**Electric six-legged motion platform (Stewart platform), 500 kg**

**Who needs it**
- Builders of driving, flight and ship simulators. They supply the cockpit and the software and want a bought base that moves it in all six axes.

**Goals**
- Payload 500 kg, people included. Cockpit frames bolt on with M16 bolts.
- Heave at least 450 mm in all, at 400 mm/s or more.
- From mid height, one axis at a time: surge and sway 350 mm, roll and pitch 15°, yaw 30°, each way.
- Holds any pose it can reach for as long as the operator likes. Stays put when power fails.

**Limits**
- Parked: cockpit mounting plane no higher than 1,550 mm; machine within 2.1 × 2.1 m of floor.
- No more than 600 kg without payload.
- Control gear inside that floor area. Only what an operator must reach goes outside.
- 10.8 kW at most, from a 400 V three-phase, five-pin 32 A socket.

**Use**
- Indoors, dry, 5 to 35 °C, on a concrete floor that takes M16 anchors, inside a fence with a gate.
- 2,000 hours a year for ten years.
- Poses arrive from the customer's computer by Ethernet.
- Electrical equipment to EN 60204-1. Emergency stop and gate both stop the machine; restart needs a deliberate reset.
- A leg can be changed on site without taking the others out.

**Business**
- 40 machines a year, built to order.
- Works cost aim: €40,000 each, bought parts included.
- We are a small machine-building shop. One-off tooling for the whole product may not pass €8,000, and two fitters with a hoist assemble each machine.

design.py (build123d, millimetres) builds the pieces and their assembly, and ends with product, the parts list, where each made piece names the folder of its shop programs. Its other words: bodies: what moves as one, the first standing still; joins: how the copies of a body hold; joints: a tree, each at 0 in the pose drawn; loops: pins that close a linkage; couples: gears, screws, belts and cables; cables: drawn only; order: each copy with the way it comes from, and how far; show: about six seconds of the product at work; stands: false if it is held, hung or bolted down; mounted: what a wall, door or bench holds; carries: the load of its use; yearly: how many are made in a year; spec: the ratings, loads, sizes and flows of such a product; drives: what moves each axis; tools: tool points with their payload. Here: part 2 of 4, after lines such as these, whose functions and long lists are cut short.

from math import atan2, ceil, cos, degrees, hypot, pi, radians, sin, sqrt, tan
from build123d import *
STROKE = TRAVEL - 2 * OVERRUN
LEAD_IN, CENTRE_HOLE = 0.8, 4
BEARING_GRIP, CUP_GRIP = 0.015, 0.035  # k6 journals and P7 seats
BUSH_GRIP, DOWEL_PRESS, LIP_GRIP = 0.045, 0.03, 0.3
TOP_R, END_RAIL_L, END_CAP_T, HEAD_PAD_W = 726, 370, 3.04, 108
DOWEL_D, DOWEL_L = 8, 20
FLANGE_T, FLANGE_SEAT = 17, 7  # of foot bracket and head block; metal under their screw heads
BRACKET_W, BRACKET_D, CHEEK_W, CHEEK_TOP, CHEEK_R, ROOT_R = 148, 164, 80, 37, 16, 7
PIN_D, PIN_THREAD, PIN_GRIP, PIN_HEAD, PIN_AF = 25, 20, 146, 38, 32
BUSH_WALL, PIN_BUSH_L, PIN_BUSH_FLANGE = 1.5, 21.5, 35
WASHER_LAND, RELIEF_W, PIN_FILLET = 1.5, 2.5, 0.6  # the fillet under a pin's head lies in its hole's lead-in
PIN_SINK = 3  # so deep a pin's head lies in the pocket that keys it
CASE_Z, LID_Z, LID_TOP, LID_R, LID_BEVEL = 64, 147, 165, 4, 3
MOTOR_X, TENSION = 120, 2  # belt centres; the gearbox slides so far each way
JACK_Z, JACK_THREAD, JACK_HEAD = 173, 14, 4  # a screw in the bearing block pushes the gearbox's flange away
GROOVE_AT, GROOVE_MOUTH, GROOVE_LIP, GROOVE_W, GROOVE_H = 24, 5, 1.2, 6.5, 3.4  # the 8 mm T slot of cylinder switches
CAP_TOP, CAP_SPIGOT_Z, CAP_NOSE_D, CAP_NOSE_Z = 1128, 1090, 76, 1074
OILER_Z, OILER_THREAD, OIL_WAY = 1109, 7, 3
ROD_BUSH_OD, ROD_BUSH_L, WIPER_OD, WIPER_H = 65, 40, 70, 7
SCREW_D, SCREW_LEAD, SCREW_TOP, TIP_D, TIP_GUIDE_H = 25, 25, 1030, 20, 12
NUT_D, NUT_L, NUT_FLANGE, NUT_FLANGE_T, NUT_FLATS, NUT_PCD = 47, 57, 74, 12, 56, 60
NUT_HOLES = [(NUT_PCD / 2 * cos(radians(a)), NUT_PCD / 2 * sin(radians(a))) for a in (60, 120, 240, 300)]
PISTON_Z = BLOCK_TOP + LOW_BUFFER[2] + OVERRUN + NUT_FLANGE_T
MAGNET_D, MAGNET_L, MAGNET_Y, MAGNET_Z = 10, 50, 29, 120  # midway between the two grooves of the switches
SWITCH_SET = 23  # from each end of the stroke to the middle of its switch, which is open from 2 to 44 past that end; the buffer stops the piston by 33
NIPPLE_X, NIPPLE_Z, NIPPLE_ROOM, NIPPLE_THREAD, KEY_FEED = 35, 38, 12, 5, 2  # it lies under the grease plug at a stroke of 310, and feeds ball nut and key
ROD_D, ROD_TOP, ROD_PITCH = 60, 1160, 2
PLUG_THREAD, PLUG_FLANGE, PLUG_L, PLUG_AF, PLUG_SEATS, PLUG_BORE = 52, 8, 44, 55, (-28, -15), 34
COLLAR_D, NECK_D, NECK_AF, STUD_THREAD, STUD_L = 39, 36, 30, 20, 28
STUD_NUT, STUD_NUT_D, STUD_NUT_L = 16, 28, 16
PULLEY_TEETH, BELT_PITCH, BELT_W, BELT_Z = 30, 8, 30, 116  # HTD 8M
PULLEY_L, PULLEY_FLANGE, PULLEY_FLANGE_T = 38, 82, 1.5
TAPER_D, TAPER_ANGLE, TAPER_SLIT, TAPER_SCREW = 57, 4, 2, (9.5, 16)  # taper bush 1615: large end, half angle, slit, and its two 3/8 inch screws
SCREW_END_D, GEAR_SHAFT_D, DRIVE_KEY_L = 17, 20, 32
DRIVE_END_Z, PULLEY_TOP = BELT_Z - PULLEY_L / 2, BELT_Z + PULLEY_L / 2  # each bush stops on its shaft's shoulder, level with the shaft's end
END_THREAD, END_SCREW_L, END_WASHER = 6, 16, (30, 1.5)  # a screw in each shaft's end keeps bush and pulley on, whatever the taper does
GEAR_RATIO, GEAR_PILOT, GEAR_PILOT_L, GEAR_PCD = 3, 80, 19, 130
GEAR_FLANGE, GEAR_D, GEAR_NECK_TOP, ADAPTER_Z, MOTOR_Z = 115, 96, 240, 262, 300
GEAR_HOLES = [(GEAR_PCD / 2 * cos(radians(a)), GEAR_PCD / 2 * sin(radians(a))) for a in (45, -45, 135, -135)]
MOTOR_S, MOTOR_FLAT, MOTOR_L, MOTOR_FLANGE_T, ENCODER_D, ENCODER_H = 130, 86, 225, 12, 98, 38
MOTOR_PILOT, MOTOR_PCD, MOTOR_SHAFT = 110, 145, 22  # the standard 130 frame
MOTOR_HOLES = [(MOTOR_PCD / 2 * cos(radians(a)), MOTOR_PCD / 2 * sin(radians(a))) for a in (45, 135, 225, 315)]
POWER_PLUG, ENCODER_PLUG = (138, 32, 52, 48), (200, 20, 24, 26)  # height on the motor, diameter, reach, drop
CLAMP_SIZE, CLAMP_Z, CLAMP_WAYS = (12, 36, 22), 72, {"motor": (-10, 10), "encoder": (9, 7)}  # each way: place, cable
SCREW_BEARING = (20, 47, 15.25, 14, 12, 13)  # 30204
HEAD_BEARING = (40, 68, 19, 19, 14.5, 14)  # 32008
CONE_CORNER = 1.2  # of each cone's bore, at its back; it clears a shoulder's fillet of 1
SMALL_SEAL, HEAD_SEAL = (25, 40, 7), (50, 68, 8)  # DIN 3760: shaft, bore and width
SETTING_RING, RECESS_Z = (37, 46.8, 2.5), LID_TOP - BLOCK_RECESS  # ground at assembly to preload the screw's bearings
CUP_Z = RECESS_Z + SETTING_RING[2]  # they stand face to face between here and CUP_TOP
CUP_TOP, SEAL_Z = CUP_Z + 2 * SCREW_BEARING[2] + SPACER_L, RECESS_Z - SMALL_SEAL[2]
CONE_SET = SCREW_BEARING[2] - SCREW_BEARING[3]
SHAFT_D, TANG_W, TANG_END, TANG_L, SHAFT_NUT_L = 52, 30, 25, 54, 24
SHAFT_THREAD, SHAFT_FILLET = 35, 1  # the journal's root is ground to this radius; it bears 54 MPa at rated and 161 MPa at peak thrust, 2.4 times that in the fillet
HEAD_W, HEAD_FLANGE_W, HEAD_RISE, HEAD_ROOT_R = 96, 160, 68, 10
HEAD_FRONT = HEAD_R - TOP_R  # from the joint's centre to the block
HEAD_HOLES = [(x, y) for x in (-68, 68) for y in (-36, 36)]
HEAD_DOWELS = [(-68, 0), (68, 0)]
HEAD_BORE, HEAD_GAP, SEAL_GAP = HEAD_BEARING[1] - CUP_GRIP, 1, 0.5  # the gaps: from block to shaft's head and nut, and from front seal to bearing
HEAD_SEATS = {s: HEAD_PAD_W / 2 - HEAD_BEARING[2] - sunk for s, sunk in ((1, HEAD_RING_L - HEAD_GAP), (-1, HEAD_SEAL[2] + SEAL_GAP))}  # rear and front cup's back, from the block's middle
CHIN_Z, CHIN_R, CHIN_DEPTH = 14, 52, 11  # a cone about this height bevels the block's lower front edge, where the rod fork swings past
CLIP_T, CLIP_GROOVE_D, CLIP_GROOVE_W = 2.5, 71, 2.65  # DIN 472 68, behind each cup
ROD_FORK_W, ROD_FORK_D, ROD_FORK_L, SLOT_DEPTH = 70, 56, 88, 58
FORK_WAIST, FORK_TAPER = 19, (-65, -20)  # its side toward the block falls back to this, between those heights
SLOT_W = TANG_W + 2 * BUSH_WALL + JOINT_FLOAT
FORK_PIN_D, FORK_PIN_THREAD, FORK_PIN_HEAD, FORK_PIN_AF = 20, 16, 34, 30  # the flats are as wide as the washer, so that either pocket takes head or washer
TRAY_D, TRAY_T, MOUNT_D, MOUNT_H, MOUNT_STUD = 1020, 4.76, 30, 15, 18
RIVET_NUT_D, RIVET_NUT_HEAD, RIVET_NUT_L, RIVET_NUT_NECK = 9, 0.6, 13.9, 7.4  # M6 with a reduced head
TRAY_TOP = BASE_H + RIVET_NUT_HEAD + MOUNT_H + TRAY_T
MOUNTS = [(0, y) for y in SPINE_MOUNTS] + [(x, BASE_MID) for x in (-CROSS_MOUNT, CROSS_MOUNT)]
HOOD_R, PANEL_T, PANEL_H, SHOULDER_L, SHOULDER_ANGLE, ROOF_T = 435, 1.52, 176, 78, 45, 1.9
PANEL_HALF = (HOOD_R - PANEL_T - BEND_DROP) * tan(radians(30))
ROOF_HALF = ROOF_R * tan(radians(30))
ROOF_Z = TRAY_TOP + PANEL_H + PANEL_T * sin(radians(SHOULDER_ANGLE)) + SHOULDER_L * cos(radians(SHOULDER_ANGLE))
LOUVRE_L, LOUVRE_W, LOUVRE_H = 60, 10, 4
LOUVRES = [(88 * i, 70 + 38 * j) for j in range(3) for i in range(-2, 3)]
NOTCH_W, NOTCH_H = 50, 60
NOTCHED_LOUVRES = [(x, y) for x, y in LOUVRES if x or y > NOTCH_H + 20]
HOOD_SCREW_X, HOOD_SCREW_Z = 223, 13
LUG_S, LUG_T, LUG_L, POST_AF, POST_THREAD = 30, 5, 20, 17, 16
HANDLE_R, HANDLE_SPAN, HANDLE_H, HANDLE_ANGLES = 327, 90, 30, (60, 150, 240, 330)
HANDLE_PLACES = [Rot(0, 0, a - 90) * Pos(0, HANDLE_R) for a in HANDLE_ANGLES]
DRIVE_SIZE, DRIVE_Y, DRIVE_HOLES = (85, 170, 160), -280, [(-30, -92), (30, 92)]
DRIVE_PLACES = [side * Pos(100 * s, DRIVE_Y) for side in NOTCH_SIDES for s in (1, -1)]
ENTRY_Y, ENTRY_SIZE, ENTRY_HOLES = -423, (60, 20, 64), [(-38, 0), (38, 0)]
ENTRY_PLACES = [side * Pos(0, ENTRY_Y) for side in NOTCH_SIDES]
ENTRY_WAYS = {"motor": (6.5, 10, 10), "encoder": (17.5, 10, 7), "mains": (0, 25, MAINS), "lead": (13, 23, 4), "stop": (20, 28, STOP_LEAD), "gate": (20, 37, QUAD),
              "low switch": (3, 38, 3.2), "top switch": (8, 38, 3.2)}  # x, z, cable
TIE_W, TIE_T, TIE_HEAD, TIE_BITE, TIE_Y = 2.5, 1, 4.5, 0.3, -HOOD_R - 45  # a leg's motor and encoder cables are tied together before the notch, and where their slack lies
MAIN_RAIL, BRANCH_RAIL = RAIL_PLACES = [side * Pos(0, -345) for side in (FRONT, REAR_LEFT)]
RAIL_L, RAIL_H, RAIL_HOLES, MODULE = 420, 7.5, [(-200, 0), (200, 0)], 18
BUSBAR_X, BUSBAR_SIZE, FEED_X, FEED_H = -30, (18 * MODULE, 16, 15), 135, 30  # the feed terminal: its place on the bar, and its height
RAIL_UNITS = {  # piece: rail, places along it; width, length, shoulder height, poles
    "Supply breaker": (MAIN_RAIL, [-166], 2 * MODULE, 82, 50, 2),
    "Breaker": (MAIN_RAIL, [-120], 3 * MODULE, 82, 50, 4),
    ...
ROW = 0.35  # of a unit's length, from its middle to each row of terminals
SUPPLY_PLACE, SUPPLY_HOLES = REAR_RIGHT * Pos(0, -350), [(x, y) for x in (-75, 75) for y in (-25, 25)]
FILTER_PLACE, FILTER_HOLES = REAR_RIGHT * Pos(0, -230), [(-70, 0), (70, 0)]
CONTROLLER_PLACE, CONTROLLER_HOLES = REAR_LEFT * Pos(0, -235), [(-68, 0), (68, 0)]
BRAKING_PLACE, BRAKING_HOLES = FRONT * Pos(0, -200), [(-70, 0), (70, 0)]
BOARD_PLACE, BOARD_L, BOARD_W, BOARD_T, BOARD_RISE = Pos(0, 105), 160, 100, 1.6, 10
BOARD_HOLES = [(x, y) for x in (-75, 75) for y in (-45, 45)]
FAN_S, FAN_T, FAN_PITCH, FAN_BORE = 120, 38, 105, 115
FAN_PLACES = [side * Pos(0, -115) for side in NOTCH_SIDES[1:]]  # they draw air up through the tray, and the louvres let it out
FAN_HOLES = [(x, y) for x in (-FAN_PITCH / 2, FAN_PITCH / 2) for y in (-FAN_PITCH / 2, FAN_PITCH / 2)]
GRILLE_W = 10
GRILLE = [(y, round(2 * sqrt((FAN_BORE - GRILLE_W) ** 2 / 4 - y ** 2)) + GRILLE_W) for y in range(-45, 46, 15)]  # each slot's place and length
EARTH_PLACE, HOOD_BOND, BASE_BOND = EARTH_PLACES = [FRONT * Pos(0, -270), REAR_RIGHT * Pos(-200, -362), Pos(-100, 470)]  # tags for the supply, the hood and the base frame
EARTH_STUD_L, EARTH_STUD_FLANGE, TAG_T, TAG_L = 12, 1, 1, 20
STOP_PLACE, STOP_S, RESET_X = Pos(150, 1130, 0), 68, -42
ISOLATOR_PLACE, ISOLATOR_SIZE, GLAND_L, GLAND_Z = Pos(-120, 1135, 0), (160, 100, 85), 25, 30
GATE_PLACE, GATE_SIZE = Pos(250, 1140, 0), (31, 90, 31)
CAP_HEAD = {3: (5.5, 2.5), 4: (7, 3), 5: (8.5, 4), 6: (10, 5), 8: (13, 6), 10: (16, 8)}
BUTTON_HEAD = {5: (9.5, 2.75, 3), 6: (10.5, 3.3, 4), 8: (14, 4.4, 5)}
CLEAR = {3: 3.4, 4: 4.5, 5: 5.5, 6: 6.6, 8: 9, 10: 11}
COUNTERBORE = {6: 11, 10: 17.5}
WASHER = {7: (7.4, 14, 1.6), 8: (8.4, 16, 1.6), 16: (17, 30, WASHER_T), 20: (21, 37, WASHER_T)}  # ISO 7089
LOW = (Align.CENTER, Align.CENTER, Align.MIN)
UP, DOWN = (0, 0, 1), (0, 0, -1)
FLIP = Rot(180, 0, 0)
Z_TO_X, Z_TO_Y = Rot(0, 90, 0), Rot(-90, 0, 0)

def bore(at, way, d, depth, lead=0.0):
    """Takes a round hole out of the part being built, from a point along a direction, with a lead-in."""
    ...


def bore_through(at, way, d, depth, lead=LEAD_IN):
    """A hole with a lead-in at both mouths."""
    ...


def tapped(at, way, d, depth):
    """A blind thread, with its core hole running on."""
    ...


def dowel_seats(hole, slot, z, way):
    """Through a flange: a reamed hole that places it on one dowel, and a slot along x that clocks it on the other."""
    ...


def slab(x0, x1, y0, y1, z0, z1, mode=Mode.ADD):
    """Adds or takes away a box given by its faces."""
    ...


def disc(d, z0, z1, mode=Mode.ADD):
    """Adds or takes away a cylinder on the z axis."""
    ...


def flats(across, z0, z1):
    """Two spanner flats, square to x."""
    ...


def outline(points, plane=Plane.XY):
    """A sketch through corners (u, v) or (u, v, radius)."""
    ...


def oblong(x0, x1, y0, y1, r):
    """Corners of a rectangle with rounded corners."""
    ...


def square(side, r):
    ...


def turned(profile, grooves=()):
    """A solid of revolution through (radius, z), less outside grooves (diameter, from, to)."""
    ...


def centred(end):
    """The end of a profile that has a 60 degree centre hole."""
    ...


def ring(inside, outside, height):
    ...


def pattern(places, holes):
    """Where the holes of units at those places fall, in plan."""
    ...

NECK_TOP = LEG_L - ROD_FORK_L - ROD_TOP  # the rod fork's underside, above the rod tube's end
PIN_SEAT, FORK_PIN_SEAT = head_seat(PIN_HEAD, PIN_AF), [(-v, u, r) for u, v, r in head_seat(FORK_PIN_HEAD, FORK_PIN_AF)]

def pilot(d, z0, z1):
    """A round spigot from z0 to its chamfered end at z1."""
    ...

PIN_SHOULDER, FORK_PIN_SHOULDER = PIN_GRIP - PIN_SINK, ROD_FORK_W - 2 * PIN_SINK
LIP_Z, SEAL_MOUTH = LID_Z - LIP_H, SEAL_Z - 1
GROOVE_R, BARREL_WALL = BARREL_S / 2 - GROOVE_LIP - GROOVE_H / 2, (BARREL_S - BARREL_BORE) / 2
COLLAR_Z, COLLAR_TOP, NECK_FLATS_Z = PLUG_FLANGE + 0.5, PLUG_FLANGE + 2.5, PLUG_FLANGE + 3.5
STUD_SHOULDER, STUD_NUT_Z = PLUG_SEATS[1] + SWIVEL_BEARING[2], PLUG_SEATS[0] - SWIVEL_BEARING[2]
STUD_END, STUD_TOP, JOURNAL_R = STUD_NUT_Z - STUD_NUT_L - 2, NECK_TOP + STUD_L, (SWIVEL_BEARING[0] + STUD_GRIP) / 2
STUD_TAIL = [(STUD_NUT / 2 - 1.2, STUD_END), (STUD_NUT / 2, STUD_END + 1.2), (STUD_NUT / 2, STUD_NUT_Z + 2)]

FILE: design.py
STUD_JOURNAL = [(JOURNAL_R, STUD_NUT_Z + 2.5), (JOURNAL_R, STUD_SHOULDER, PIN_FILLET)]
STUD_LAND = [((SMALL_SEAL[0] - LEAD_IN) / 2, STUD_SHOULDER), (SMALL_SEAL[0] / 2, STUD_SHOULDER + LEAD_IN), (SMALL_SEAL[0] / 2, COLLAR_Z)]  # its lead-in starts inside the seal's lip
STUD_COLLAR = [(COLLAR_D / 2, COLLAR_Z), (COLLAR_D / 2, COLLAR_TOP)]
STUD_HIGH = [(NECK_D / 2, COLLAR_TOP), (NECK_D / 2, NECK_TOP), (STUD_THREAD / 2, NECK_TOP), (STUD_THREAD / 2, STUD_TOP - 1.2), (STUD_THREAD / 2 - 1.2, STUD_TOP)]
STUD_RELIEFS = [(STUD_NUT - 2.3, STUD_NUT_Z - 1, STUD_NUT_Z + 2), (STUD_THREAD - 2.3, NECK_TOP, NECK_TOP + 3)]


def make_swivel_stud():
    """Lets the rod fork twist on the keyed rod; z = 0 level with the tube's end."""
    with BuildPart() as stud:
        add(turned([(0, STUD_END), *STUD_TAIL, *STUD_JOURNAL, *STUD_LAND, *STUD_COLLAR, *STUD_HIGH, (0, STUD_TOP)], STUD_RELIEFS))
        flats(NECK_AF, NECK_FLATS_Z, NECK_TOP)
    return stud.part


# ================================================================ upper joint
FORK_SIDE = [(-ROD_FORK_D / 2, -ROD_FORK_L, 2), (FORK_WAIST, -ROD_FORK_L, 1), (FORK_WAIST, FORK_TAPER[0], 50), (ROD_FORK_D / 2, FORK_TAPER[1], 50),
             (ROD_FORK_D / 2, ROD_FORK_D / 2, 22), (-ROD_FORK_D / 2, ROD_FORK_D / 2, 22)]


def make_rod_fork():
    """Origin at the joint's centre, the pin along x."""
    with BuildPart() as fork:
        extrude(outline(FORK_SIDE, Plane.YZ), amount=ROD_FORK_W / 2, both=True)
        slab(-SLOT_W / 2, SLOT_W / 2, -ROD_FORK_D, ROD_FORK_D, -SLOT_DEPTH, ROD_FORK_D, Mode.SUBTRACT)
        for s in (-1, 1):  # the pin goes in from either side
            extrude(outline(FORK_PIN_SEAT, Plane.YZ.offset(s * ROD_FORK_W / 2)), amount=-s * PIN_SINK, mode=Mode.SUBTRACT)
        bore_through((PIN_SINK - ROD_FORK_W / 2, 0, 0), (1, 0, 0), FORK_PIN_D, FORK_PIN_SHOULDER)
        bore((0, 0, -ROD_FORK_L), UP, STUD_THREAD, ROD_FORK_L - SLOT_DEPTH, LEAD_IN)
    return fork.part


SHAFT_STEP, SHAFT_SHOULDER, SHAFT_NUT_Y = HEAD_FRONT - HEAD_GAP, HEAD_FRONT + HEAD_SEAL[2] + SEAL_GAP, HEAD_FRONT + HEAD_PAD_W + HEAD_GAP
SHAFT_END, SHAFT_R, JOURNAL_END = SHAFT_NUT_Y + SHAFT_NUT_L, (HEAD_BEARING[0] + BEARING_GRIP) / 2, SHAFT_NUT_Y - 2
SHAFT_HEAD = [(SHAFT_D / 2 - 1, -TANG_END), (SHAFT_D / 2, 1 - TANG_END), (SHAFT_D / 2, SHAFT_STEP - 1)]
SHAFT_LAND = [(HEAD_SEAL[0] / 2, SHAFT_STEP), (HEAD_SEAL[0] / 2, SHAFT_SHOULDER - 0.8), (HEAD_SEAL[0] / 2 - 0.4, SHAFT_SHOULDER)]
SHAFT_JOURNAL = [(SHAFT_R, SHAFT_SHOULDER, SHAFT_FILLET), (SHAFT_R, JOURNAL_END - LEAD_IN), (SHAFT_R - LEAD_IN, JOURNAL_END)]
SHAFT_TAIL = [(SHAFT_THREAD / 2, JOURNAL_END), (SHAFT_THREAD / 2, SHAFT_END - 1.2), (SHAFT_THREAD / 2 - 1.2, SHAFT_END)]
SHAFT_RELIEF = [(SHAFT_THREAD - 2.3, JOURNAL_END, SHAFT_NUT_Y + 2)]


def make_head_shaft():
    """Origin at the joint's centre, the shaft along z, the pin along x."""
    with BuildPart() as shaft:
        add(turned([(0, -TANG_END), *SHAFT_HEAD, *SHAFT_LAND, *SHAFT_JOURNAL, *SHAFT_TAIL, *centred(SHAFT_END)], SHAFT_RELIEF))
        flats(TANG_W, -TANG_END, TANG_L)
        bore_through((-TANG_W / 2, 0, 0), (1, 0, 0), FORK_PIN_D + 2 * BUSH_WALL, TANG_W, BUSH_WALL)
    return shaft.part


HEAD_UNDER = HEAD_RISE - FLANGE_T
HEAD_SIDE = [(-HEAD_W / 2, -HEAD_W / 2, HEAD_W / 2 - 1), (HEAD_W / 2, -HEAD_W / 2, HEAD_W / 2 - 1), (HEAD_W / 2, HEAD_UNDER, HEAD_ROOT_R), (HEAD_FLANGE_W / 2, HEAD_UNDER),
             (HEAD_FLANGE_W / 2, HEAD_RISE), (-HEAD_FLANGE_W / 2, HEAD_RISE), (-HEAD_FLANGE_W / 2, HEAD_UNDER), (-HEAD_W / 2, HEAD_UNDER, HEAD_ROOT_R)]


def make_head_block():
    """Origin on the shaft's axis (y), in the middle of the block."""
    with BuildPart() as block:
        extrude(outline(HEAD_SIDE, Plane.XZ), amount=HEAD_PAD_W / 2, both=True)
        bore_through((0, -HEAD_PAD_W / 2, 0), (0, 1, 0), HEAD_BORE, HEAD_PAD_W)
        for s, seat in HEAD_SEATS.items():
            bore((0, s * (seat - CLIP_T), 0), (0, s, 0), CLIP_GROOVE_D, CLIP_GROOVE_W)
        chin = Plane((0, -HEAD_PAD_W / 2, CHIN_Z))
        revolve(outline([(CHIN_R, 0), (CHIN_R + CHIN_DEPTH, 0), (CHIN_R + CHIN_DEPTH, CHIN_DEPTH)], chin), Axis(chin.origin, (0, 1, 0)), 180, mode=Mode.SUBTRACT)
        for x, y in HEAD_HOLES:
            bore((x, y, HEAD_RISE), DOWN, CLEAR[10], FLANGE_T)
            bore((x, y, HEAD_RISE - FLANGE_SEAT), DOWN, COUNTERBORE[10], FLANGE_T)
        dowel_seats(*HEAD_DOWELS, HEAD_RISE, DOWN)
    return block.part


# ================================================================ cabinet
TRAY_THREADS = {
    3: pattern([BOARD_PLACE], BOARD_HOLES),
    4: pattern(FAN_PLACES, FAN_HOLES),
    5: pattern(DRIVE_PLACES, DRIVE_HOLES) + pattern(ENTRY_PLACES, ENTRY_HOLES) + pattern(RAIL_PLACES, RAIL_HOLES) + pattern([FILTER_PLACE], FILTER_HOLES)
    + pattern([CONTROLLER_PLACE], CONTROLLER_HOLES) + pattern([BRAKING_PLACE], BRAKING_HOLES) + pattern(EARTH_PLACES, [(0, 0)]),
}
TRAY_HOLES = {CLEAR[6]: MOUNTS + [(0, 0)], CLEAR[4]: pattern([SUPPLY_PLACE], SUPPLY_HOLES)}
TRAY_SLOTS = [(place * Pos(0, y), length) for place in FAN_PLACES for y, length in GRILLE]
ROOF_HOLES = pattern(HANDLE_PLACES, [(-HANDLE_SPAN / 2, 0), (HANDLE_SPAN / 2, 0)]) + [(0, 0)]
ROOF_PLAN = [(2 * ROOF_HALF * cos(radians(a)), 2 * ROOF_HALF * sin(radians(a))) for a in range(0, 360, 60)]
POST_L = ROOF_Z - TRAY_TOP


def make_tray():
    with BuildPart() as tray:
        with BuildSketch():
            Circle(TRAY_D / 2)
            for d, spots in (*TRAY_THREADS.items(), *TRAY_HOLES.items()):
                with Locations(*spots):
                    Circle(d / 2, mode=Mode.SUBTRACT)
            for place, length in TRAY_SLOTS:
                with Locations(place):
                    SlotOverall(length, GRILLE_W, mode=Mode.SUBTRACT)
        extrude(amount=TRAY_T)
    return tray.part


def make_hood_lug():
    """A piece of angle along x, its corner on the axis."""
    with BuildPart() as lug:
        slab(-LUG_L / 2, LUG_L / 2, 0, LUG_S, 0, LUG_T)
        slab(-LUG_L / 2, LUG_L / 2, 0, LUG_T, 0, LUG_S)
        bore((0, 0, HOOD_SCREW_Z), (0, 1, 0), 5, LUG_T)
    return lug.part


def make_roof_post():
    with BuildPart() as post:
        with BuildSketch():
            RegularPolygon(POST_AF / 2, 6, major_radius=False)
        extrude(amount=POST_L)
        tapped((0, 0, 0), UP, 6, POST_THREAD)
        tapped((0, 0, POST_L), DOWN, 6, POST_THREAD)
    return post.part


def louvre():
    """The wedge that a louvre tool raises, open toward -y."""
    with BuildPart() as wedge:
        extrude(outline([(-LOUVRE_W / 2, 0), (LOUVRE_W / 2, 0), (-LOUVRE_W / 2, LOUVRE_H)], Plane.YZ), amount=LOUVRE_L / 2, both=True)
        for s in (-1, 1):
            ridge_end, back = Vector(s * (LOUVRE_L / 2 - LOUVRE_H), -LOUVRE_W / 2, LOUVRE_H), Vector(s * LOUVRE_L / 2, 0, 0)
            split(bisect_by=Plane((ridge_end + back) / 2, z_dir=(s, 0, 1)), keep=Keep.BOTTOM)
    return wedge.part


def hood_panel(notched):
    """One side of the hood: the wall lies in the XY plane, outside up, and the shoulder folds down from its top edge."""
    spots = NOTCHED_LOUVRES if notched else LOUVRES
    hinge, wedge = Axis((0, PANEL_H, -PANEL_T), (-1, 0, 0)), louvre()
    shoulder = Plane(Pos(0, PANEL_H, -PANEL_T) * Rot(-SHOULDER_ANGLE, 0, 0) * Pos(0, 0, PANEL_T))
    with BuildPart() as panel:
        slab(-PANEL_HALF, PANEL_HALF, 0, PANEL_H, 0, PANEL_T)
        revolve(panel.faces().sort_by(Axis.Y)[-1], hinge, SHOULDER_ANGLE)
        extrude(outline([(-PANEL_HALF, 0), (PANEL_HALF, 0), (ROOF_HALF, SHOULDER_L), (-ROOF_HALF, SHOULDER_L)], shoulder), amount=PANEL_T)
        with Locations(*[(x, y, PANEL_T) for x, y in spots]):
            add(wedge)
        with Locations(*spots):
            add(wedge, mode=Mode.SUBTRACT)
        if notched:
            with BuildSketch():
                SlotOverall(2 * NOTCH_H, NOTCH_W, rotation=90)
            extrude(amount=PANEL_T, mode=Mode.SUBTRACT)
        else:
            for s in (-1, 1):
                bore((s * HOOD_SCREW_X, HOOD_SCREW_Z, 0), UP, CLEAR[5], PANEL_T)
    return panel.part


def make_plain_panel():
    return hood_panel(False)


def make_notched_panel():
    return hood_panel(True)


def make_roof():
    with BuildPart() as roof:
        with BuildSketch():
            Polygon(*ROOF_PLAN, align=None)
            with Locations(*ROOF_HOLES):
                Circle(CLEAR[6] / 2, mode=Mode.SUBTRACT)
        extrude(amount=ROOF_T)
    return roof.part


def make_brake_board():
    with BuildPart() as board:
        Box(BOARD_L, BOARD_W, BOARD_T, align=LOW)
        for x, y in BOARD_HOLES:
            bore((x, y, 0), UP, 3.2, BOARD_T)
    return board.part


# ================================================================ standard parts
def socket(across, z, depth):
    with BuildSketch(Plane.XY.offset(z)) as hexagon:
        RegularPolygon(across / 2, 6, major_radius=False)
    extrude(hexagon.sketch, amount=-depth, mode=Mode.SUBTRACT)


def shank(d, length):
    return [(0, -length), (d / 2, -length)]


def make_cap_screw(d, length):
    head, key = CAP_HEAD[d]
    with BuildPart() as screw:
        add(turned(shank(d, length) + [(d / 2, 0), (head / 2, 0), (head / 2, 0.9 * d), (head / 2 - 0.1 * d, d), (0, d)]))
        socket(key, d, 0.55 * d)
    return screw.part


def make_washer_screw(d, length, outside, thick):
    """A cap screw with a captive washer; z = 0 under the washer."""
    with BuildPart() as screw:
        with Locations((0, 0, thick)):
            add(make_cap_screw(d, length))
        disc(outside, 0, thick)
    return screw.part


def make_jack_screw():
    with BuildPart() as screw:
        with BuildSketch():
            RegularPolygon(5, 6, major_radius=False)
        extrude(amount=JACK_HEAD)
        disc(6, -20, 0)
    return screw.part


def make_button_screw(d, length):
    head, height, key = BUTTON_HEAD[d]
    with BuildPart() as screw:
        add(turned(shank(d, length) + [(d / 2, 0), (head / 2, 0), (head / 2, 0.15 * height), (0.38 * head, 0.7 * height), (0.24 * head, height), (0, height)]))
        socket(key, height, 0.6 * height)
    return screw.part


def make_countersunk_screw(d, length):
    with BuildPart() as screw:
        add(turned(shank(d, length) + [(d / 2, -0.62 * d), (1.12 * d, 0), (0, 0)]))
        socket(0.625 * d, 0, 0.44 * d)
    return screw.part


def make_set_screw(d, length):
    with BuildPart() as screw:
        add(turned(shank(d, length) + [(d / 2, 0), (0, 0)]))
        socket(d / 2, 0, 0.39 * length)
    return screw.part


def make_thin_nut(d):
    """ISO 4035. It only keeps its pin in place; the pin carries the load in shear."""
    with BuildPart() as nut:
        with BuildSketch():
            RegularPolygon(0.75 * d, 6, major_radius=False)
        extrude(amount=d / 2)
        add(turned([(d / 2, 0), (0.75 * d, 0), (0.87 * d, 0.07 * d), (0.87 * d, 0.43 * d), (0.75 * d, d / 2), (d / 2, d / 2)]), mode=Mode.INTERSECT)
    return nut.part


def make_washer(d):
    return ring(*WASHER[d])


def make_setting_ring():
    return ring(*SETTING_RING)


def make_dowel():
    r = DOWEL_D / 2
    return turned([(0, 0), (r - 0.8, 0), (r, 0.8), (r, DOWEL_L - 0.8), (r - 0.8, DOWEL_L), (0, DOWEL_L)])


def make_locknut(d, outside, height):
    """A slotted round nut for a hook spanner."""
    with BuildPart() as nut:
        add(turned([(d / 2, 0), (outside / 2 - 2, 0), (outside / 2, 1.2), (outside / 2, height - 0.6), (outside / 2 - 0.6, height), (d / 2, height)]))
        with Locations((0, 0, height / 2)), PolarLocations(outside / 2, 4, 45):
            Box(4, outside / 9, height, mode=Mode.SUBTRACT)
    return nut.part


def make_flanged_bush(d, length, flange):
    r, w = d / 2, BUSH_WALL
    back = r + w + BUSH_GRIP / 2
    return turned([(r, w - length), (back - 0.2, w - length), (back, w + 0.6 - length), (back, 0), (flange / 2, 0), (flange / 2, w), (r + 0.8, w), (r, w - 0.8)])


def make_rod_bush():
    with BuildPart() as bush:
        add(ring(ROD_D + 0.08, ROD_BUSH_OD + BUSH_GRIP, ROD_BUSH_L))
        bore((0, 0, OILER_Z - CAP_NOSE_Z), (1, 0, 0), OIL_WAY, ROD_BUSH_OD)
    return bush.part


def make_oiler(d, across, height):
    """Flush grease nipple with a hexagon."""
    with BuildPart() as oiler:
        with BuildSketch():
            RegularPolygon(across / 2, 6, major_radius=False)
        extrude(amount=height)
        disc(d, -NIPPLE_THREAD, 0)
        bore((0, 0, height), DOWN, OIL_WAY, height + NIPPLE_THREAD, height / 2)
    return oiler.part


def make_wiper():
    r, case = ROD_D / 2, (WIPER_OD + BUSH_GRIP) / 2
    return turned([(r + 1.5, 0), (case, 0), (case, WIPER_H), (r + 2.5, WIPER_H), (r + 0.8, WIPER_H + 3), (r - LIP_GRIP, WIPER_H + 3), (r + 1.5, WIPER_H - 1)])


def make_shaft_seal(d, outside, width):
    """DIN 3760 A: its back on z = 0, its lip toward the bearing."""
    r, case, lip = d / 2, (outside + BUSH_GRIP) / 2, width - 1.5
    return turned([(r + 1, 0), (case, 0), (case, width), (case - 1.5, width), (case - 1.5, 2), (r + 2.5, 2), (r + 2, lip + 1), (r + 0.5, lip + 1), (r - LIP_GRIP, lip), (r + 1, 2)])


def make_inner_ring(d, outside, length):
    """A needle bearing's hardened and ground inner ring, a push fit on its journal."""
    r, out = (d + BEARING_GRIP) / 2, outside / 2
    return turned([(r, 0), (out - 0.3, 0), (out, 0.8), (out, length - 0.8), (out - 0.3, length), (r, length)])


def raceway(size, z):
    """Radius of a taper roller bearing's outer raceway, z from the cup's back."""
    _, outside, _, _, width, angle = size
    return outside / 2 - 1.6 - (width - z) * tan(radians(angle))


def make_cup(size):
    """Outer ring of a taper roller bearing, its back on z = 0."""
    _, outside, _, _, width, _ = size
    return turned([(raceway(size, 0) + 0.02, 0), (outside / 2 - 0.6, 0), (outside / 2, 0.6), (outside / 2, width), (raceway(size, width) + 0.02, width)])


def make_cone(size):
    """Inner ring of a taper roller bearing; its rollers are drawn as the cone that they sweep."""
    inside, outside, total, width, _, _ = size
    face, low, high, rib = total - width, total - 0.87 * width, total - 0.19 * width, (3 * inside + outside) / 8
    return turned([(inside / 2, face), (rib - 1, face), (rib - 1, low), (raceway(size, low), low), (raceway(size, high), high), (rib + 1, high), (rib + 1, total),
                   (inside / 2 + CONE_CORNER, total), (inside / 2, total - CONE_CORNER)])


def make_circlip():
    """DIN 471 20 x 1.2, sprung into its groove."""
    with BuildPart() as clip:
        with BuildSketch():
            with Locations((0, 0.5)):
                Circle(11.6)
            with Locations((0, -10.5)):
                Rectangle(11.6, 4.4)
            Circle(9.5, mode=Mode.SUBTRACT)
            Rectangle(3.6, 20, align=(Align.CENTER, Align.MAX), mode=Mode.SUBTRACT)
            with Locations((-3.8, -10.9), (3.8, -10.9)):
                Circle(1, mode=Mode.SUBTRACT)
        extrude(amount=1.2)
    return clip.part


def make_bore_circlip():
    """DIN 472 68 x 2.5, sprung into its groove."""
    r = CLIP_GROOVE_D / 2
    with BuildPart() as clip:
        with BuildSketch():
            Circle(r)
            with Locations((0, -1)):
                Circle(r - 5, mode=Mode.SUBTRACT)
            with Locations((-8.5, 6 - r), (8.5, 6 - r)):
                Circle(4)
                Circle(1.5, mode=Mode.SUBTRACT)
            Rectangle(10, 2 * r, align=(Align.CENTER, Align.MAX), mode=Mode.SUBTRACT)
        extrude(amount=CLIP_T)
    return clip.part


KEY_SIZES = {SCREW_END_D: (5, 3), GEAR_SHAFT_D: (6, 3.5)}  # DIN 6885: width, depth in the shaft


def key_seat(d):
    """The plane in which a drive key's underside lies."""
    return Plane((d / 2 - KEY_SIZES[d][1], 0, BELT_Z), x_dir=UP, z_dir=(1, 0, 0))


def make_drive_key(d):
    with BuildPart() as key:
        with BuildSketch():
            SlotOverall(DRIVE_KEY_L, KEY_SIZES[d][0])
        extrude(amount=KEY_SIZES[d][0])
    return key.part


def make_ball_screw():
    """Rolled 25 x 25, drawn at its major diameter, bought with its ends machined."""
    r, shoulder, journal, tip = SCREW_D / 2, CUP_TOP - CONE_SET, (SCREW_BEARING[0] + BEARING_GRIP) / 2, SCREW_TOP + TIP_GUIDE_H + 4
    profile = [(0, DRIVE_END_Z), (SCREW_END_D / 2 - 0.8, DRIVE_END_Z), (SCREW_END_D / 2, DRIVE_END_Z + 0.8), (SCREW_END_D / 2, PULLEY_TOP, 0.5), (journal - 0.5, PULLEY_TOP), (journal, PULLEY_TOP + 0.5),
               (journal, shoulder), (r, shoulder), (r, SCREW_TOP), (TIP_D / 2, SCREW_TOP), (TIP_D / 2, tip - 0.5), (TIP_D / 2 - 0.5, tip), (0, tip)]
    with BuildPart() as screw:
        add(turned(profile, [(TIP_D - 1, tip - 4, tip - 2.7)]))
        add(key_seat(SCREW_END_D) * make_drive_key(SCREW_END_D), mode=Mode.SUBTRACT)
        tapped((0, 0, DRIVE_END_Z), UP, END_THREAD, END_SCREW_L)
    return screw.part

def make_ball_nut():
    """The flange's seating face is z = 0; its flats pass the guide key."""
    r, top = NUT_D / 2 - 0.01, NUT_L - NUT_FLANGE_T
    with BuildPart() as nut:
        add(turned([(SCREW_D / 2, -NUT_FLANGE_T), (NUT_FLANGE / 2, -NUT_FLANGE_T), (NUT_FLANGE / 2, 0), (r, 0), (r, top - 0.8), (r - 0.8, top), (SCREW_D / 2, top)]))
        flats(NUT_FLATS, -NUT_FLANGE_T, 0)
        bore((0, 0, NIPPLE_Z), (-1, 0, 0), OIL_WAY, NUT_D)
        for x, y in NUT_HOLES:
            bore((x, y, 0), DOWN, CLEAR[6], NUT_FLANGE_T)
    return nut.part


PULLEY_R = PULLEY_TEETH * BELT_PITCH / (2 * pi)  # on the belt's cords
BELT_LAND, BELT_BACK, BELT_TOOTH = 0.686, 1.554, [(0.958, 3.166), (1.765, 2.614), (2.37, 1.558), (2.9, 0)]
BELT_TEETH = round(2 * MOTOR_X / BELT_PITCH) + PULLEY_TEETH
TAPER = [(0, DRIVE_END_Z), (TAPER_D / 2, DRIVE_END_Z), (TAPER_D / 2 - PULLEY_L * tan(radians(TAPER_ANGLE)), PULLEY_TOP), (0, PULLEY_TOP)]
TAPER_SCREWS = [(0, s * (TAPER_D / 2 - 1), DRIVE_END_Z) for s in (-1, 1)]  # half in the bush and half in the pulley


def make_pulley():
    """HTD 8M with two flanges, bored for a taper bush whose large end is below, so that the pulley's weight wedges it tighter."""
    tip = PULLEY_R - BELT_LAND
    groove = outline([(0.3, 3.05), (-3.4, 2.3, 2.1), (-3.4, -2.3, 2.1), (0.3, -3.05)])
    with BuildPart() as pulley:
        with BuildSketch(Plane.XY.offset(DRIVE_END_Z)):
            Circle(tip)
            with PolarLocations(tip, PULLEY_TEETH, 90 + 180 / PULLEY_TEETH):
                add(groove, mode=Mode.SUBTRACT)
        extrude(amount=PULLEY_L)
        disc(PULLEY_FLANGE, DRIVE_END_Z, DRIVE_END_Z + PULLEY_FLANGE_T)
        disc(PULLEY_FLANGE, PULLEY_TOP - PULLEY_FLANGE_T, PULLEY_TOP)
        add(turned(TAPER), mode=Mode.SUBTRACT)
        for spot in TAPER_SCREWS:
            bore(spot, UP, *TAPER_SCREW)
    return pulley.part


def make_taper_bush(d):
    """Slit and keyed, and shut in between the shaft's shoulder and its end screw. Two screws draw the pulley down its taper, which closes it
    on the shaft: with them at 20 N m it grips with about 90 N m, against 60 at peak."""
    width, depth = KEY_SIZES[d]
    with BuildPart() as bush:
        add(turned(TAPER))
        bore_through((0, 0, DRIVE_END_Z), UP, d, PULLEY_L, 0.5)
        slab(0, d / 2 - depth + width + 0.3, -width / 2, width / 2, DRIVE_END_Z, PULLEY_TOP, Mode.SUBTRACT)
        slab(-TAPER_D, 0, -TAPER_SLIT / 2, TAPER_SLIT / 2, DRIVE_END_Z, PULLEY_TOP, Mode.SUBTRACT)
        with Locations(*TAPER_SCREWS):  # its screws are drawn as part of it
            Cylinder(TAPER_SCREW[0] / 2, TAPER_SCREW[1], align=LOW)
        with BuildSketch(Plane.XY.offset(DRIVE_END_Z)):
            with Locations(*[spot[:2] for spot in TAPER_SCREWS]):
                RegularPolygon(TAPER_SCREW[0] / 4, 6, major_radius=False)
        extrude(amount=5, mode=Mode.SUBTRACT)
    return bush.part


def on_belt(s, h):
    """The point s along the belt's cords, clockwise from the screw's pulley, and h outside them."""
    r, half = PULLEY_R + h, BELT_TEETH * BELT_PITCH / 2
    if s >= half:
        x, y = on_belt(s - half, h)
        return MOTOR_X - x, -y
    turn = max(s - MOTOR_X, 0) / PULLEY_R
    return min(s, MOTOR_X) + r * sin(turn), r * cos(turn)


def make_belt():
    tooth = [(-u, depth) for u, depth in BELT_TOOTH[::-1]] + BELT_TOOTH
    with BuildPart() as belt:
        with BuildSketch(Plane.XY.offset(-BELT_W / 2)):
            with Locations((MOTOR_X / 2, 0)):
                SlotCenterToCenter(MOTOR_X, 2 * (PULLEY_R + BELT_BACK))
            Polygon(*[on_belt((k + 0.5) * BELT_PITCH + u, -BELT_LAND - depth) for k in range(BELT_TEETH) for u, depth in tooth][::-1], align=None, mode=Mode.SUBTRACT)
        extrude(amount=BELT_W)
    return belt.part


def cut_corners(side, cut):
    """Corners of a square with its corners taken off."""
    h = side / 2
    quarter = [(h, h - cut), (h - cut, h)]
    return [(x * cos(a) - y * sin(a), x * sin(a) + y * cos(a)) for a in (0, pi / 2, pi, 3 * pi / 2) for x, y in quarter]


CARRIER_D, CARRIER_Z, CARRIER_TOP, SUN_D, SUN_TOP, GEAR_FLANGE_T = 60, 180, 213, 44, 285, 15  # the gearbox's turning parts


def make_gearbox_case():
    """Planetary gearbox with a tapped square output flange and an adapter for the 130 frame."""
    with BuildPart() as case:
        extrude(outline(square(GEAR_FLANGE, 6), Plane.XY.offset(LID_TOP)), amount=GEAR_FLANGE_T)
        add(pilot(GEAR_PILOT, LID_TOP, LID_TOP - GEAR_PILOT_L))
        add(turned([(0, LID_TOP), (GEAR_D / 2, LID_TOP), (GEAR_D / 2, GEAR_NECK_TOP), (MOTOR_S / 2 - 1, ADAPTER_Z), (0, ADAPTER_Z)], [(GEAR_D - 2, z, z + 1.5) for z in (192, 226)]))
        extrude(outline(cut_corners(MOTOR_S, 14), Plane.XY.offset(ADAPTER_Z)), amount=MOTOR_Z - ADAPTER_Z)
        disc(MOTOR_PILOT, MOTOR_Z - 6, MOTOR_Z, Mode.SUBTRACT)
        disc(SUN_D + 0.1, CARRIER_TOP, SUN_TOP + 0.1, Mode.SUBTRACT)
        disc(SUN_D - 8, SUN_TOP, MOTOR_Z, Mode.SUBTRACT)
        disc(CARRIER_D + 0.1, CARRIER_Z - 0.1, CARRIER_TOP + 0.1, Mode.SUBTRACT)
        disc(30.1, LIP_Z, CARRIER_Z, Mode.SUBTRACT)
        with Locations(*[Plane((0, s * MOTOR_S / 2, (ADAPTER_Z + MOTOR_Z) / 2), z_dir=(0, s, 0)) for s in (-1, 1)]):  # plugs over the sleeve's clamp
            Cylinder(7, 1.5, align=LOW)
        for x, y in GEAR_HOLES:
            bore((x, y, LID_TOP), UP, 8, GEAR_FLANGE_T)
        for x, y in MOTOR_HOLES:
            bore((x, y, MOTOR_Z), DOWN, 8, 18)
    return case.part


def make_gearbox_output():
    r = GEAR_SHAFT_D / 2
    with BuildPart() as shaft:
        add(turned([(0, DRIVE_END_Z), (r - 0.8, DRIVE_END_Z), (r, DRIVE_END_Z + 0.8), (r, PULLEY_TOP, 0.5), (15, PULLEY_TOP), (15, CARRIER_Z), (CARRIER_D / 2, CARRIER_Z), (CARRIER_D / 2, CARRIER_TOP), (0, CARRIER_TOP)]))
        add(key_seat(GEAR_SHAFT_D) * make_drive_key(GEAR_SHAFT_D), mode=Mode.SUBTRACT)
        tapped((0, 0, DRIVE_END_Z), UP, END_THREAD, END_SCREW_L)
    return shaft.part


def make_gearbox_input():
    """Sun shaft with the keyed sleeve that takes the motor's shaft."""
    with BuildPart() as sun:
        disc(SUN_D, CARRIER_TOP + 0.2, SUN_TOP)
        bore((0, 0, SUN_TOP), DOWN, MOTOR_SHAFT + 0.02, 43, 0.5)
        slab(0, MOTOR_SHAFT / 2 + 2.8, -3, 3, SUN_TOP - 43, SUN_TOP, Mode.SUBTRACT)
    return sun.part


def make_motor_case():
    """130 frame servo motor with brake and encoder; z = 0 on its flange, the sockets toward +x."""
    h, f = MOTOR_S / 2, MOTOR_FLAT / 2
    quarter = [(h, f - 3), (h - 3, f), (f + 2, f - 1.5), (f - 1.5, f + 2), (f, h - 3), (f - 3, h)]
    body = [(x * cos(a) - y * sin(a), x * sin(a) + y * cos(a)) for a in (0, pi / 2, pi, 3 * pi / 2) for x, y in quarter]
    with BuildPart() as motor:
        extrude(outline(cut_corners(MOTOR_S, 14)), amount=MOTOR_FLANGE_T)
        extrude(outline(body), amount=MOTOR_L)
        add(pilot(MOTOR_PILOT - 0.03, 0, -5))
        with BuildSketch(Plane.XY.offset(28), Plane.XY.offset(160), Plane.XY.offset(205)):  # seams of the end shields and the brake's cover
            Rectangle(2 * MOTOR_S, 2 * MOTOR_S)
            Rectangle(MOTOR_S - 3, MOTOR_S - 3, mode=Mode.SUBTRACT)
        extrude(amount=2, mode=Mode.SUBTRACT)
        with BuildSketch(Plane.XY.offset(30)):  # flutes of the stator's shell
            with Locations(*[Rot(0, 0, a) * Pos(h, y) for a in (90, 180, 270) for y in (-24, 24)]):
                Rectangle(3, 10)
        extrude(amount=130, mode=Mode.SUBTRACT)
        add(turned([(0, MOTOR_L), (ENCODER_D / 2, MOTOR_L), (ENCODER_D / 2 - 2, MOTOR_L + ENCODER_H, 6), (0, MOTOR_L + ENCODER_H)]))
        flats(ENCODER_D - 10, MOTOR_L + 6, MOTOR_L + ENCODER_H)
        disc(36, MOTOR_L + ENCODER_H - 0.8, MOTOR_L + ENCODER_H, Mode.SUBTRACT)
        with Locations((0, 0, MOTOR_L + ENCODER_H - 4)), PolarLocations(ENCODER_D / 2 - 14, 4, 45):  # the cap's sunk screws
            Cylinder(4.5, 4, align=LOW, mode=Mode.SUBTRACT)
            Cylinder(3.5, 3, align=LOW)
        for z, d, _, _ in (POWER_PLUG, ENCODER_PLUG):
            slab(h - 2, h + 4, -d / 2 - 3, d / 2 + 3, z - d / 2 - 3, z + d / 2 + 3)
            with Locations(Plane((h + 4, 0, z), z_dir=(1, 0, 0))):
                Cylinder(d / 2 - 3, d / 3, align=LOW)
        disc(MOTOR_SHAFT + 3.1, -5, 20, Mode.SUBTRACT)
        disc(60.1, 19.9, 150.1, Mode.SUBTRACT)
        for x, y in MOTOR_HOLES:
            bore((x, y, 0), UP, CLEAR[8], MOTOR_FLANGE_T)
    return motor.part


def make_motor_rotor():
    r = MOTOR_SHAFT / 2
    with BuildPart() as rotor:
        add(turned([(0, -55), (r - 0.8, -55), (r, -54.2), (r, -8), (r + 1.5, -8), (r + 1.5, 20), (30, 20), (30, 150), (0, 150)]))
        slab(0, r + 2.5, -3, 3, -52, -16)  # its key
    return rotor.part


def make_elbow_plug(d, reach, drop):
    """Screws onto a socket along x; the cable leaves toward -z."""
    with BuildPart() as plug:
        with Locations(Plane.YZ):
            Cylinder(d / 2, 0.6 * d, align=LOW)
            Cylinder(0.42 * d, reach, align=LOW)
        with Locations((reach, 0, 0)):
            Sphere(0.45 * d)
        with Locations((reach, 0, -drop)):
            Cylinder(0.38 * d, drop, align=LOW)
            Cylinder(0.44 * d, 0.3 * drop, align=LOW)
        bore((0, 0, 0), (1, 0, 0), d - 6, d / 3)
    return plug.part


def make_cable_clamp():
    """Two rubber-lined halves, drawn shut, that take the cables' pull off the motor's plugs."""
    high, _, deep = CLAMP_SIZE
    with BuildPart() as clamp:
        Box(*CLAMP_SIZE, align=LOW)
        bore((0, 0, 0), UP, CLEAR[5], deep)
        for y, d in CLAMP_WAYS.values():
            bore((-high / 2, y, deep / 2), (1, 0, 0), d + 0.2, high)
    return clamp.part


def make_cable_tie():
    """Drawn tight round a motor cable along z and the encoder cable beside it; its tail is cut off at the head."""
    (x0, _, big), (x1, _, small) = ENTRY_WAYS["motor"], ENTRY_WAYS["encoder"]
    span = x1 - x0
    slant = (big - small) / 2 / span
    with BuildPart() as tie:
        with Locations((span, (small + TIE_HEAD) / 2)):
            Box(TIE_HEAD, TIE_HEAD, TIE_HEAD)
        for wall, width, mode in ((TIE_T - TIE_BITE, TIE_W, Mode.ADD), (-TIE_BITE, TIE_HEAD, Mode.SUBTRACT)):
            rounds = [(0, big / 2 + wall), (span, small / 2 + wall)]
            flank = [(x + r * slant, r * sqrt(1 - slant ** 2)) for x, r in rounds]
            with BuildSketch():
                Polygon(*[(x, -y) for x, y in flank], *reversed(flank), align=None)
                for x, r in rounds:
                    with Locations((x, 0)):
                        Circle(r)
            extrude(amount=width / 2, both=True, mode=mode)
    return tie.part


SWITCH_L, SWITCH_SCREW_Z = 26, 10


def make_limit_switch():
    with BuildPart() as switch:
        with Locations((0.05, 0, 0)):
            Box(GROOVE_H - 0.1, GROOVE_W - 0.2, SWITCH_L)
        slab(0, GROOVE_H / 2 + GROOVE_LIP, 0.1 - GROOVE_MOUTH / 2, GROOVE_MOUTH / 2 - 0.1, -SWITCH_L / 2, SWITCH_L / 2)
        bore((GROOVE_H, 0, SWITCH_SCREW_Z), (-1, 0, 0), 3, 2 * GROOVE_H)
    return switch.part


def make_breather():
    with BuildPart() as breather:
        disc(5, -5, 0)
        disc(8, 0, 2)
        slab(-4, 4, -0.4, 0.4, 1, 2, Mode.SUBTRACT)
    return breather.part


def make_magnet():
    return turned([(0, 0), (MAGNET_D / 2, 0), (MAGNET_D / 2, MAGNET_L), (0, MAGNET_L)])


def make_rivet_nut():
    """Drawn without the collar that its neck folds into"""
    r = RIVET_NUT_D / 2
    return turned([(3, -RIVET_NUT_L), (r - 0.4, -RIVET_NUT_L), (r, 0.4 - RIVET_NUT_L), (r, 0), (r + 0.45, 0), (r + 0.45, RIVET_NUT_HEAD), (3.6, RIVET_NUT_HEAD), (3.6, -RIVET_NUT_NECK), (3, -RIVET_NUT_NECK)])


def make_tray_mount():
    with BuildPart() as mount:
        disc(MOUNT_D, 0, MOUNT_H)
        disc(6, -MOUNT_STUD, 0)
        bore((0, 0, MOUNT_H), DOWN, 6, 9)
    return mount.part


def make_handle():
    with BuildPart() as handle:
        with BuildLine(Plane.XZ) as bow:
            FilletPolyline((-HANDLE_SPAN / 2, 0), (-HANDLE_SPAN / 2, HANDLE_H), (HANDLE_SPAN / 2, HANDLE_H), (HANDLE_SPAN / 2, 0), radius=14)
        with BuildSketch(Plane.XY.shift_origin((-HANDLE_SPAN / 2, 0, 0))):
            RectangleRounded(12, 17, 5)
        sweep(path=bow.wire())
        for s in (-1, 1):
            bore((s * HANDLE_SPAN / 2, 0, 0), UP, 6, 12)
    return handle.part


def flanged_box(size, plate, holes):
    """A housing on a 3 mm base plate that takes M5 screws."""
    with BuildPart() as unit:
        Box(*size, align=LOW)
        Box(*plate, 3, align=LOW)
        for x, y in holes:
            bore((x, y, 0), UP, CLEAR[5], 3)
    return unit.part


def sockets(spots, z, size):
    """Terminal blocks or sockets standing on a unit's top."""
    with Locations(*[(x, y, z) for x, y in spots]):
        Box(*size, align=LOW)


SOCKET_H = 10
DRIVE_TOP = DRIVE_SIZE[2] + SOCKET_H
POWER_PORTS = {"motor": (-22, -50), "resistor": (-22, 0), "mains": (-22, 50)}
SIGNAL_PORTS = {"encoder": (8, -62), "brake": (8, -28), "bus in": (8, 6), "bus out": (8, 34), "limits": (30, -62), "control": (30, -28), "torque off": (30, 6)}
DRIVE_PORTS = POWER_PORTS | SIGNAL_PORTS


def make_servo_drive():
    """Lies on its back, with its terminals and display upward and its heat sink to one side."""
    w, l, h = DRIVE_SIZE
    with BuildPart() as drive:
        add(flanged_box(DRIVE_SIZE, (w, l + 28), DRIVE_HOLES))
        for z in range(12, h - 30, 14):
            slab(w / 2 - 16, w / 2, -l / 2, l / 2, z, z + 9, Mode.SUBTRACT)
        sockets(POWER_PORTS.values(), h, (18, 46, SOCKET_H))
        sockets(SIGNAL_PORTS.values(), h, (14, 20, SOCKET_H))
        slab(-4, 32, 56, 76, h - 1, h, Mode.SUBTRACT)
    return drive.part


def make_cable_entry():
    """Rubber-lined split frame that closes a notch and grips each cable."""
    with BuildPart() as entry:
        add(flanged_box(ENTRY_SIZE, (ENTRY_SIZE[0] + 28, ENTRY_SIZE[1]), ENTRY_HOLES))
        for x, z, d in ENTRY_WAYS.values():
            for at in {x, -x}:
                bore((at, -ENTRY_SIZE[1] / 2, z), (0, 1, 0), d + 0.2, ENTRY_SIZE[1])
    return entry.part


def make_din_rail():
    """EN 60715 top-hat rail, 35 x 7.5."""
    half = [(13.5, 0), (13.5, RAIL_H - 1), (17.5, RAIL_H - 1), (17.5, RAIL_H), (12.5, RAIL_H), (12.5, 1)]
    with BuildPart() as rail:
        extrude(outline(half + [(-y, z) for y, z in half[::-1]], Plane.YZ), amount=RAIL_L / 2, both=True)
        for x, y in RAIL_HOLES:
            bore((x, y, 0), UP, CLEAR[5], 1)
    return rail.part


TERMINAL_D, TERMINAL_DEPTH = 5, 4


def make_rail_unit(name):
    """Switchgear that clips on the rail, with a row of terminals on each shoulder."""
    _, _, w, l, h, poles = RAIL_UNITS[name]
    with BuildPart() as unit:
        slab(-w / 2, w / 2, -l / 2, l / 2, RAIL_H - 3, h)
        slab(-w / 2, w / 2, -l / 5, l / 5, h, h + (3 if name == "Terminal block" else 22))
        slab(-w, w, -17.5, 17.5, RAIL_H - 1, RAIL_H, Mode.SUBTRACT)
        slab(-w, w, -15.5, 15.5, 0, RAIL_H, Mode.SUBTRACT)
        with Locations((0, 0, h)), GridLocations(w / poles, 2 * ROW * l, poles, 2):
            Cylinder(TERMINAL_D / 2, 2 * TERMINAL_DEPTH, mode=Mode.SUBTRACT)
        if name.lower().endswith("breaker"):
            slab(3 - w / 2, w / 2 - 3, 0, 7, h + 22, h + 32)
    return unit.part


def make_busbar():
    """A comb that stands on z = 0, with its pins in the terminals of the six drive breakers."""
    l, w, _ = BUSBAR_SIZE
    with BuildPart() as bar:
        Box(*BUSBAR_SIZE, align=LOW)
        with Locations((0, 0, -TERMINAL_DEPTH)), GridLocations(MODULE, 1, l // MODULE, 1):
            Cylinder(TERMINAL_D / 2, TERMINAL_DEPTH, align=LOW)
        sockets([(FEED_X, 0)], 0, (3 * MODULE, w, FEED_H))
    return bar.part


SUPPLY_SIZE, FILTER_SIZE, FILTER_PORT, CONTROLLER_SIZE = (215, 115, 30), (124, 56, 70), 48, (120, 90, 45)


def make_power_supply():
    l, w, h = SUPPLY_SIZE
    with BuildPart() as supply:
        Box(l, w, h, align=LOW)
        slab(l / 2 - 17, l / 2, -w / 2, w / 2, h - 13, h, Mode.SUBTRACT)
        with Locations((l / 2 - 9, -12, h - 13)), GridLocations(1, 9.5, 1, 10):
            Box(15, 1.5, 8, align=LOW)
        with Locations((-8, 0, h)), GridLocations(16, 50, 11, 2):
            Box(6, 40, 2, mode=Mode.SUBTRACT)
        for x, y in SUPPLY_HOLES:
            bore((x, y, 0), UP, 4, 4)
    return supply.part


def make_mains_filter():
    l, w, h = FILTER_SIZE
    with BuildPart() as unit:
        add(flanged_box(FILTER_SIZE, (l + 30, w), FILTER_HOLES))
        sockets([(-FILTER_PORT, 0), (FILTER_PORT, 0)], h, (18, 44, SOCKET_H))
    return unit.part


BRAKING_SIZE, BRAKING_PORTS = (124, 100, 150), {1: (-15, 35), 2: (15, 35), 3: (-45, -5), 4: (-45, 20), 5: (45, 20), 6: (45, -5), "thermal": (20, -35), "fan": (48, -35)}


def make_braking_unit():
    """Six resistors in a slotted housing, one for each drive's own chopper."""
    l, w, h = BRAKING_SIZE
    with BuildPart() as unit:
        add(flanged_box(BRAKING_SIZE, (l + 30, w), BRAKING_HOLES))
        with Locations((0, 0, h / 2)), GridLocations(14, w, 8, 2):
            Box(7, 4, h - 30, mode=Mode.SUBTRACT)
        sockets(BRAKING_PORTS.values(), h, (24, 16, SOCKET_H))
    return unit.part


CONTROLLER_PORTS = {"host": (-42, 28), "bus": (-14, 28), "status": (14, -28), "power": (42, -28)}


def make_controller():
    l, w, h = CONTROLLER_SIZE
    with BuildPart() as unit:
        add(flanged_box(CONTROLLER_SIZE, (l + 30, w), CONTROLLER_HOLES))
        sockets(CONTROLLER_PORTS.values(), h, (18, 16, SOCKET_H))
    return unit.part


def make_standoff():
    with BuildPart() as standoff:
        with BuildSketch():
            RegularPolygon(2.75, 6, major_radius=False)
        extrude(amount=BOARD_RISE)
        disc(3, -6, 0)
        bore((0, 0, BOARD_RISE), DOWN, 3, 6)
    return standoff.part


def make_fan():
    with BuildPart() as fan:
        extrude(outline(square(FAN_S, 6)), amount=FAN_T)
        disc(FAN_BORE, 0, FAN_T, Mode.SUBTRACT)
        disc(42, 5, FAN_T)
        with Locations((0, 0, FAN_T - 1.5)), PolarLocations(FAN_BORE / 4 + 1, 4):
            Box(FAN_BORE / 2, 4, 3)
        with Locations(*[Rot(0, 0, 360 * k / 7) * Pos(37, 0, FAN_T / 2) * Rot(35, 0, 0) for k in range(7)]):
            Box(36, 26, 1.2)
        for x, y in FAN_HOLES:
            bore((x, y, 0), UP, 4.3, FAN_T)
    return fan.part


def make_earth_tag():
    with BuildPart() as tag:
        add(ring(5.3, 10, TAG_T))
        slab(4, TAG_L, -2, 2, 0, TAG_T)
        slab(TAG_L / 2, TAG_L, -2.5, 2.5, 0, 5)
    return tag.part


def make_earth_stud():
    return turned([(0, 0), (3.25, 0), (3.25, EARTH_STUD_FLANGE), (2.5, EARTH_STUD_FLANGE), (2.5, EARTH_STUD_L), (0, EARTH_STUD_L)])


def make_earth_nut():
    with BuildPart() as nut:
        with BuildSketch():
            RegularPolygon(4, 6, major_radius=False)
        extrude(amount=5)
        disc(11.8, 0, 1)
        bore((0, 0, 0), UP, 5, 5)
    return nut.part


def make_stop_box():
    with BuildPart() as box:
        extrude(outline(oblong(RESET_X - STOP_S / 2, STOP_S / 2, -STOP_S / 2, STOP_S / 2, 6)), amount=53)
        with Locations((0, 0, 54), (RESET_X, 0, 54)):
            Cylinder(14.75, 20)
            Cylinder(10, 20, mode=Mode.SUBTRACT)
    return box.part


def make_stop_button():
    return turned([(0, 50), (10, 50), (10, 73), (20, 73), (20, 92, 10), (0, 92)])


def make_reset_button():
    return turned([(0, 50), (10, 50), (10, 64, 1), (0, 64)])


HANDLE_SHAFT, TONGUE = 12, (12, 2.5, 24)  # the tongue's width, thickness and length in the switch


def make_isolator_box():
    """Lies on its back, with a gland in each end."""
    l, w, h = ISOLATOR_SIZE
    with BuildPart() as box:
        extrude(outline(oblong(-l / 2, l / 2, -w / 2, w / 2, 8)), amount=h)
        extrude(outline(square(64, 6), Plane.XY.offset(h)), amount=6)
        with Locations(*[Plane((s * l / 2, 0, GLAND_Z), z_dir=(s, 0, 0)) for s in (-1, 1)]):
            Cylinder(15, GLAND_L, align=LOW)
        bore((0, 0, h + 6), DOWN, HANDLE_SHAFT, 20)
    return box.part


def make_isolator_handle():
    """Its bar takes a padlock."""
    h = ISOLATOR_SIZE[2] + 6
    with BuildPart() as handle:
        disc(HANDLE_SHAFT, h - 20, h)
        disc(50, h, h + 6)
        extrude(outline(oblong(-25, 25, -7, 7, 5), Plane.XY.offset(h)), amount=24)
        bore((14, -7, h + 14), (0, 1, 0), 8, 14)
    return handle.part


def make_gate_switch():
    """For the post of the fence's gate; the lead enters at -y and the tongue at +y."""
    (w, l, h), (wide, thick, deep) = GATE_SIZE, TONGUE
    with BuildPart() as switch:
        Box(w, l, h, align=LOW)
        with Locations(Plane((0, -l / 2, h / 2), z_dir=(0, -1, 0))):
            Cylinder(10, GLAND_L, align=LOW)
        slab(-wide / 2, wide / 2, l / 2 - deep, l / 2, (h - thick) / 2, (h + thick) / 2, Mode.SUBTRACT)
        for x in (-10, 10):
            bore((x, 10, 0), UP, CLEAR[4], h)
    return switch.part


def make_gate_tongue():
    (w, l, h), (wide, thick, deep) = GATE_SIZE, TONGUE
    with BuildPart() as tongue:
        slab(-wide / 2, wide / 2, l / 2 - deep, l / 2 + 5, (h - thick) / 2, (h + thick) / 2)
        slab(-w / 2, w / 2, l / 2 + 5, l / 2 + 20, (h - thick) / 2, (h + thick) / 2)
        for x in (-8, 8):
            bore((x, l / 2 + 13, 0), UP, CLEAR[4], h)
    return tongue.part


def make_mains_plug():
    """IEC 60309 plug, 32 A, five poles, along z; the cable enters at z = 0."""
    return turned([(0, 0), (15, 0), (19, 30), (35, 52), (35, 104), (31.5, 104), (31.5, 150), (29, 150), (29, 108), (0, 108)])


def make_host_plug():
    """RJ45 plug with its boot, along z; the cable enters at z = 0."""
    with BuildPart() as plug:
        disc(7, 0, 12)
        slab(-4, 4, -6.5, 6.5, 12, 24)
        slab(-3.3, 3.3, -5.85, 5.85, 24, 38)
        slab(-5.5, -3.3, -3, 3, 26, 38)
    return plug.part


# ================================================================ where every copy sits
def at(spots, z, turn=Location()):
    return [Pos(x, y, z) * turn for x, y in spots]


def along(z, turn=Location()):
    return [Pos(0, 0, z) * turn]


def facing(half, turn, centre=Location()):
    """Two places back to back on an axis, each with its z outward."""
    return [centre * turn * flip * Pos(0, 0, half) for flip in (Location(), FLIP)]


FOOT_PIN = Pos(0, PIN_SINK - BRACKET_D / 2, 0) * Z_TO_Y
LEG_PIN = Pos(0, PIN_SINK - PIN_GRIP / 2, 0) * Z_TO_Y
TAG_SEAT = WASHER[7][2]  # a washer round each earth stud's flange carries the tag
HEAD_MID = Pos(0, HEAD_FRONT + HEAD_PAD_W / 2, 0)
SCREW_CUPS = [Pos(0, 0, CUP_Z), Pos(0, 0, CUP_TOP) * FLIP]
SWIVEL_CUPS = [Pos(0, 0, ROD_TOP + PLUG_SEATS[1]), Pos(0, 0, ROD_TOP + PLUG_SEATS[0]) * FLIP]
HEAD_CUPS = [end * Pos(0, 0, seat) for end, seat in zip(facing(0, Z_TO_Y, HEAD_MID), HEAD_SEATS.values())]
SWITCH_Z = [PISTON_Z + MAGNET_Z - SWITCH_SET, PISTON_Z + MAGNET_Z + STROKE + SWITCH_SET]
SWITCH_PLACES = [Rot(0, 0, 90) * Pos(GROOVE_R, s * GROOVE_AT, z) for s, z in zip((1, -1), SWITCH_Z)]  # each in a groove of its own, beside the magnet's path
ENCODER_SEAT = Pos(MOTOR_S / 2 + 4, 0, ENCODER_PLUG[0]) * Rot(50, 0, 0)
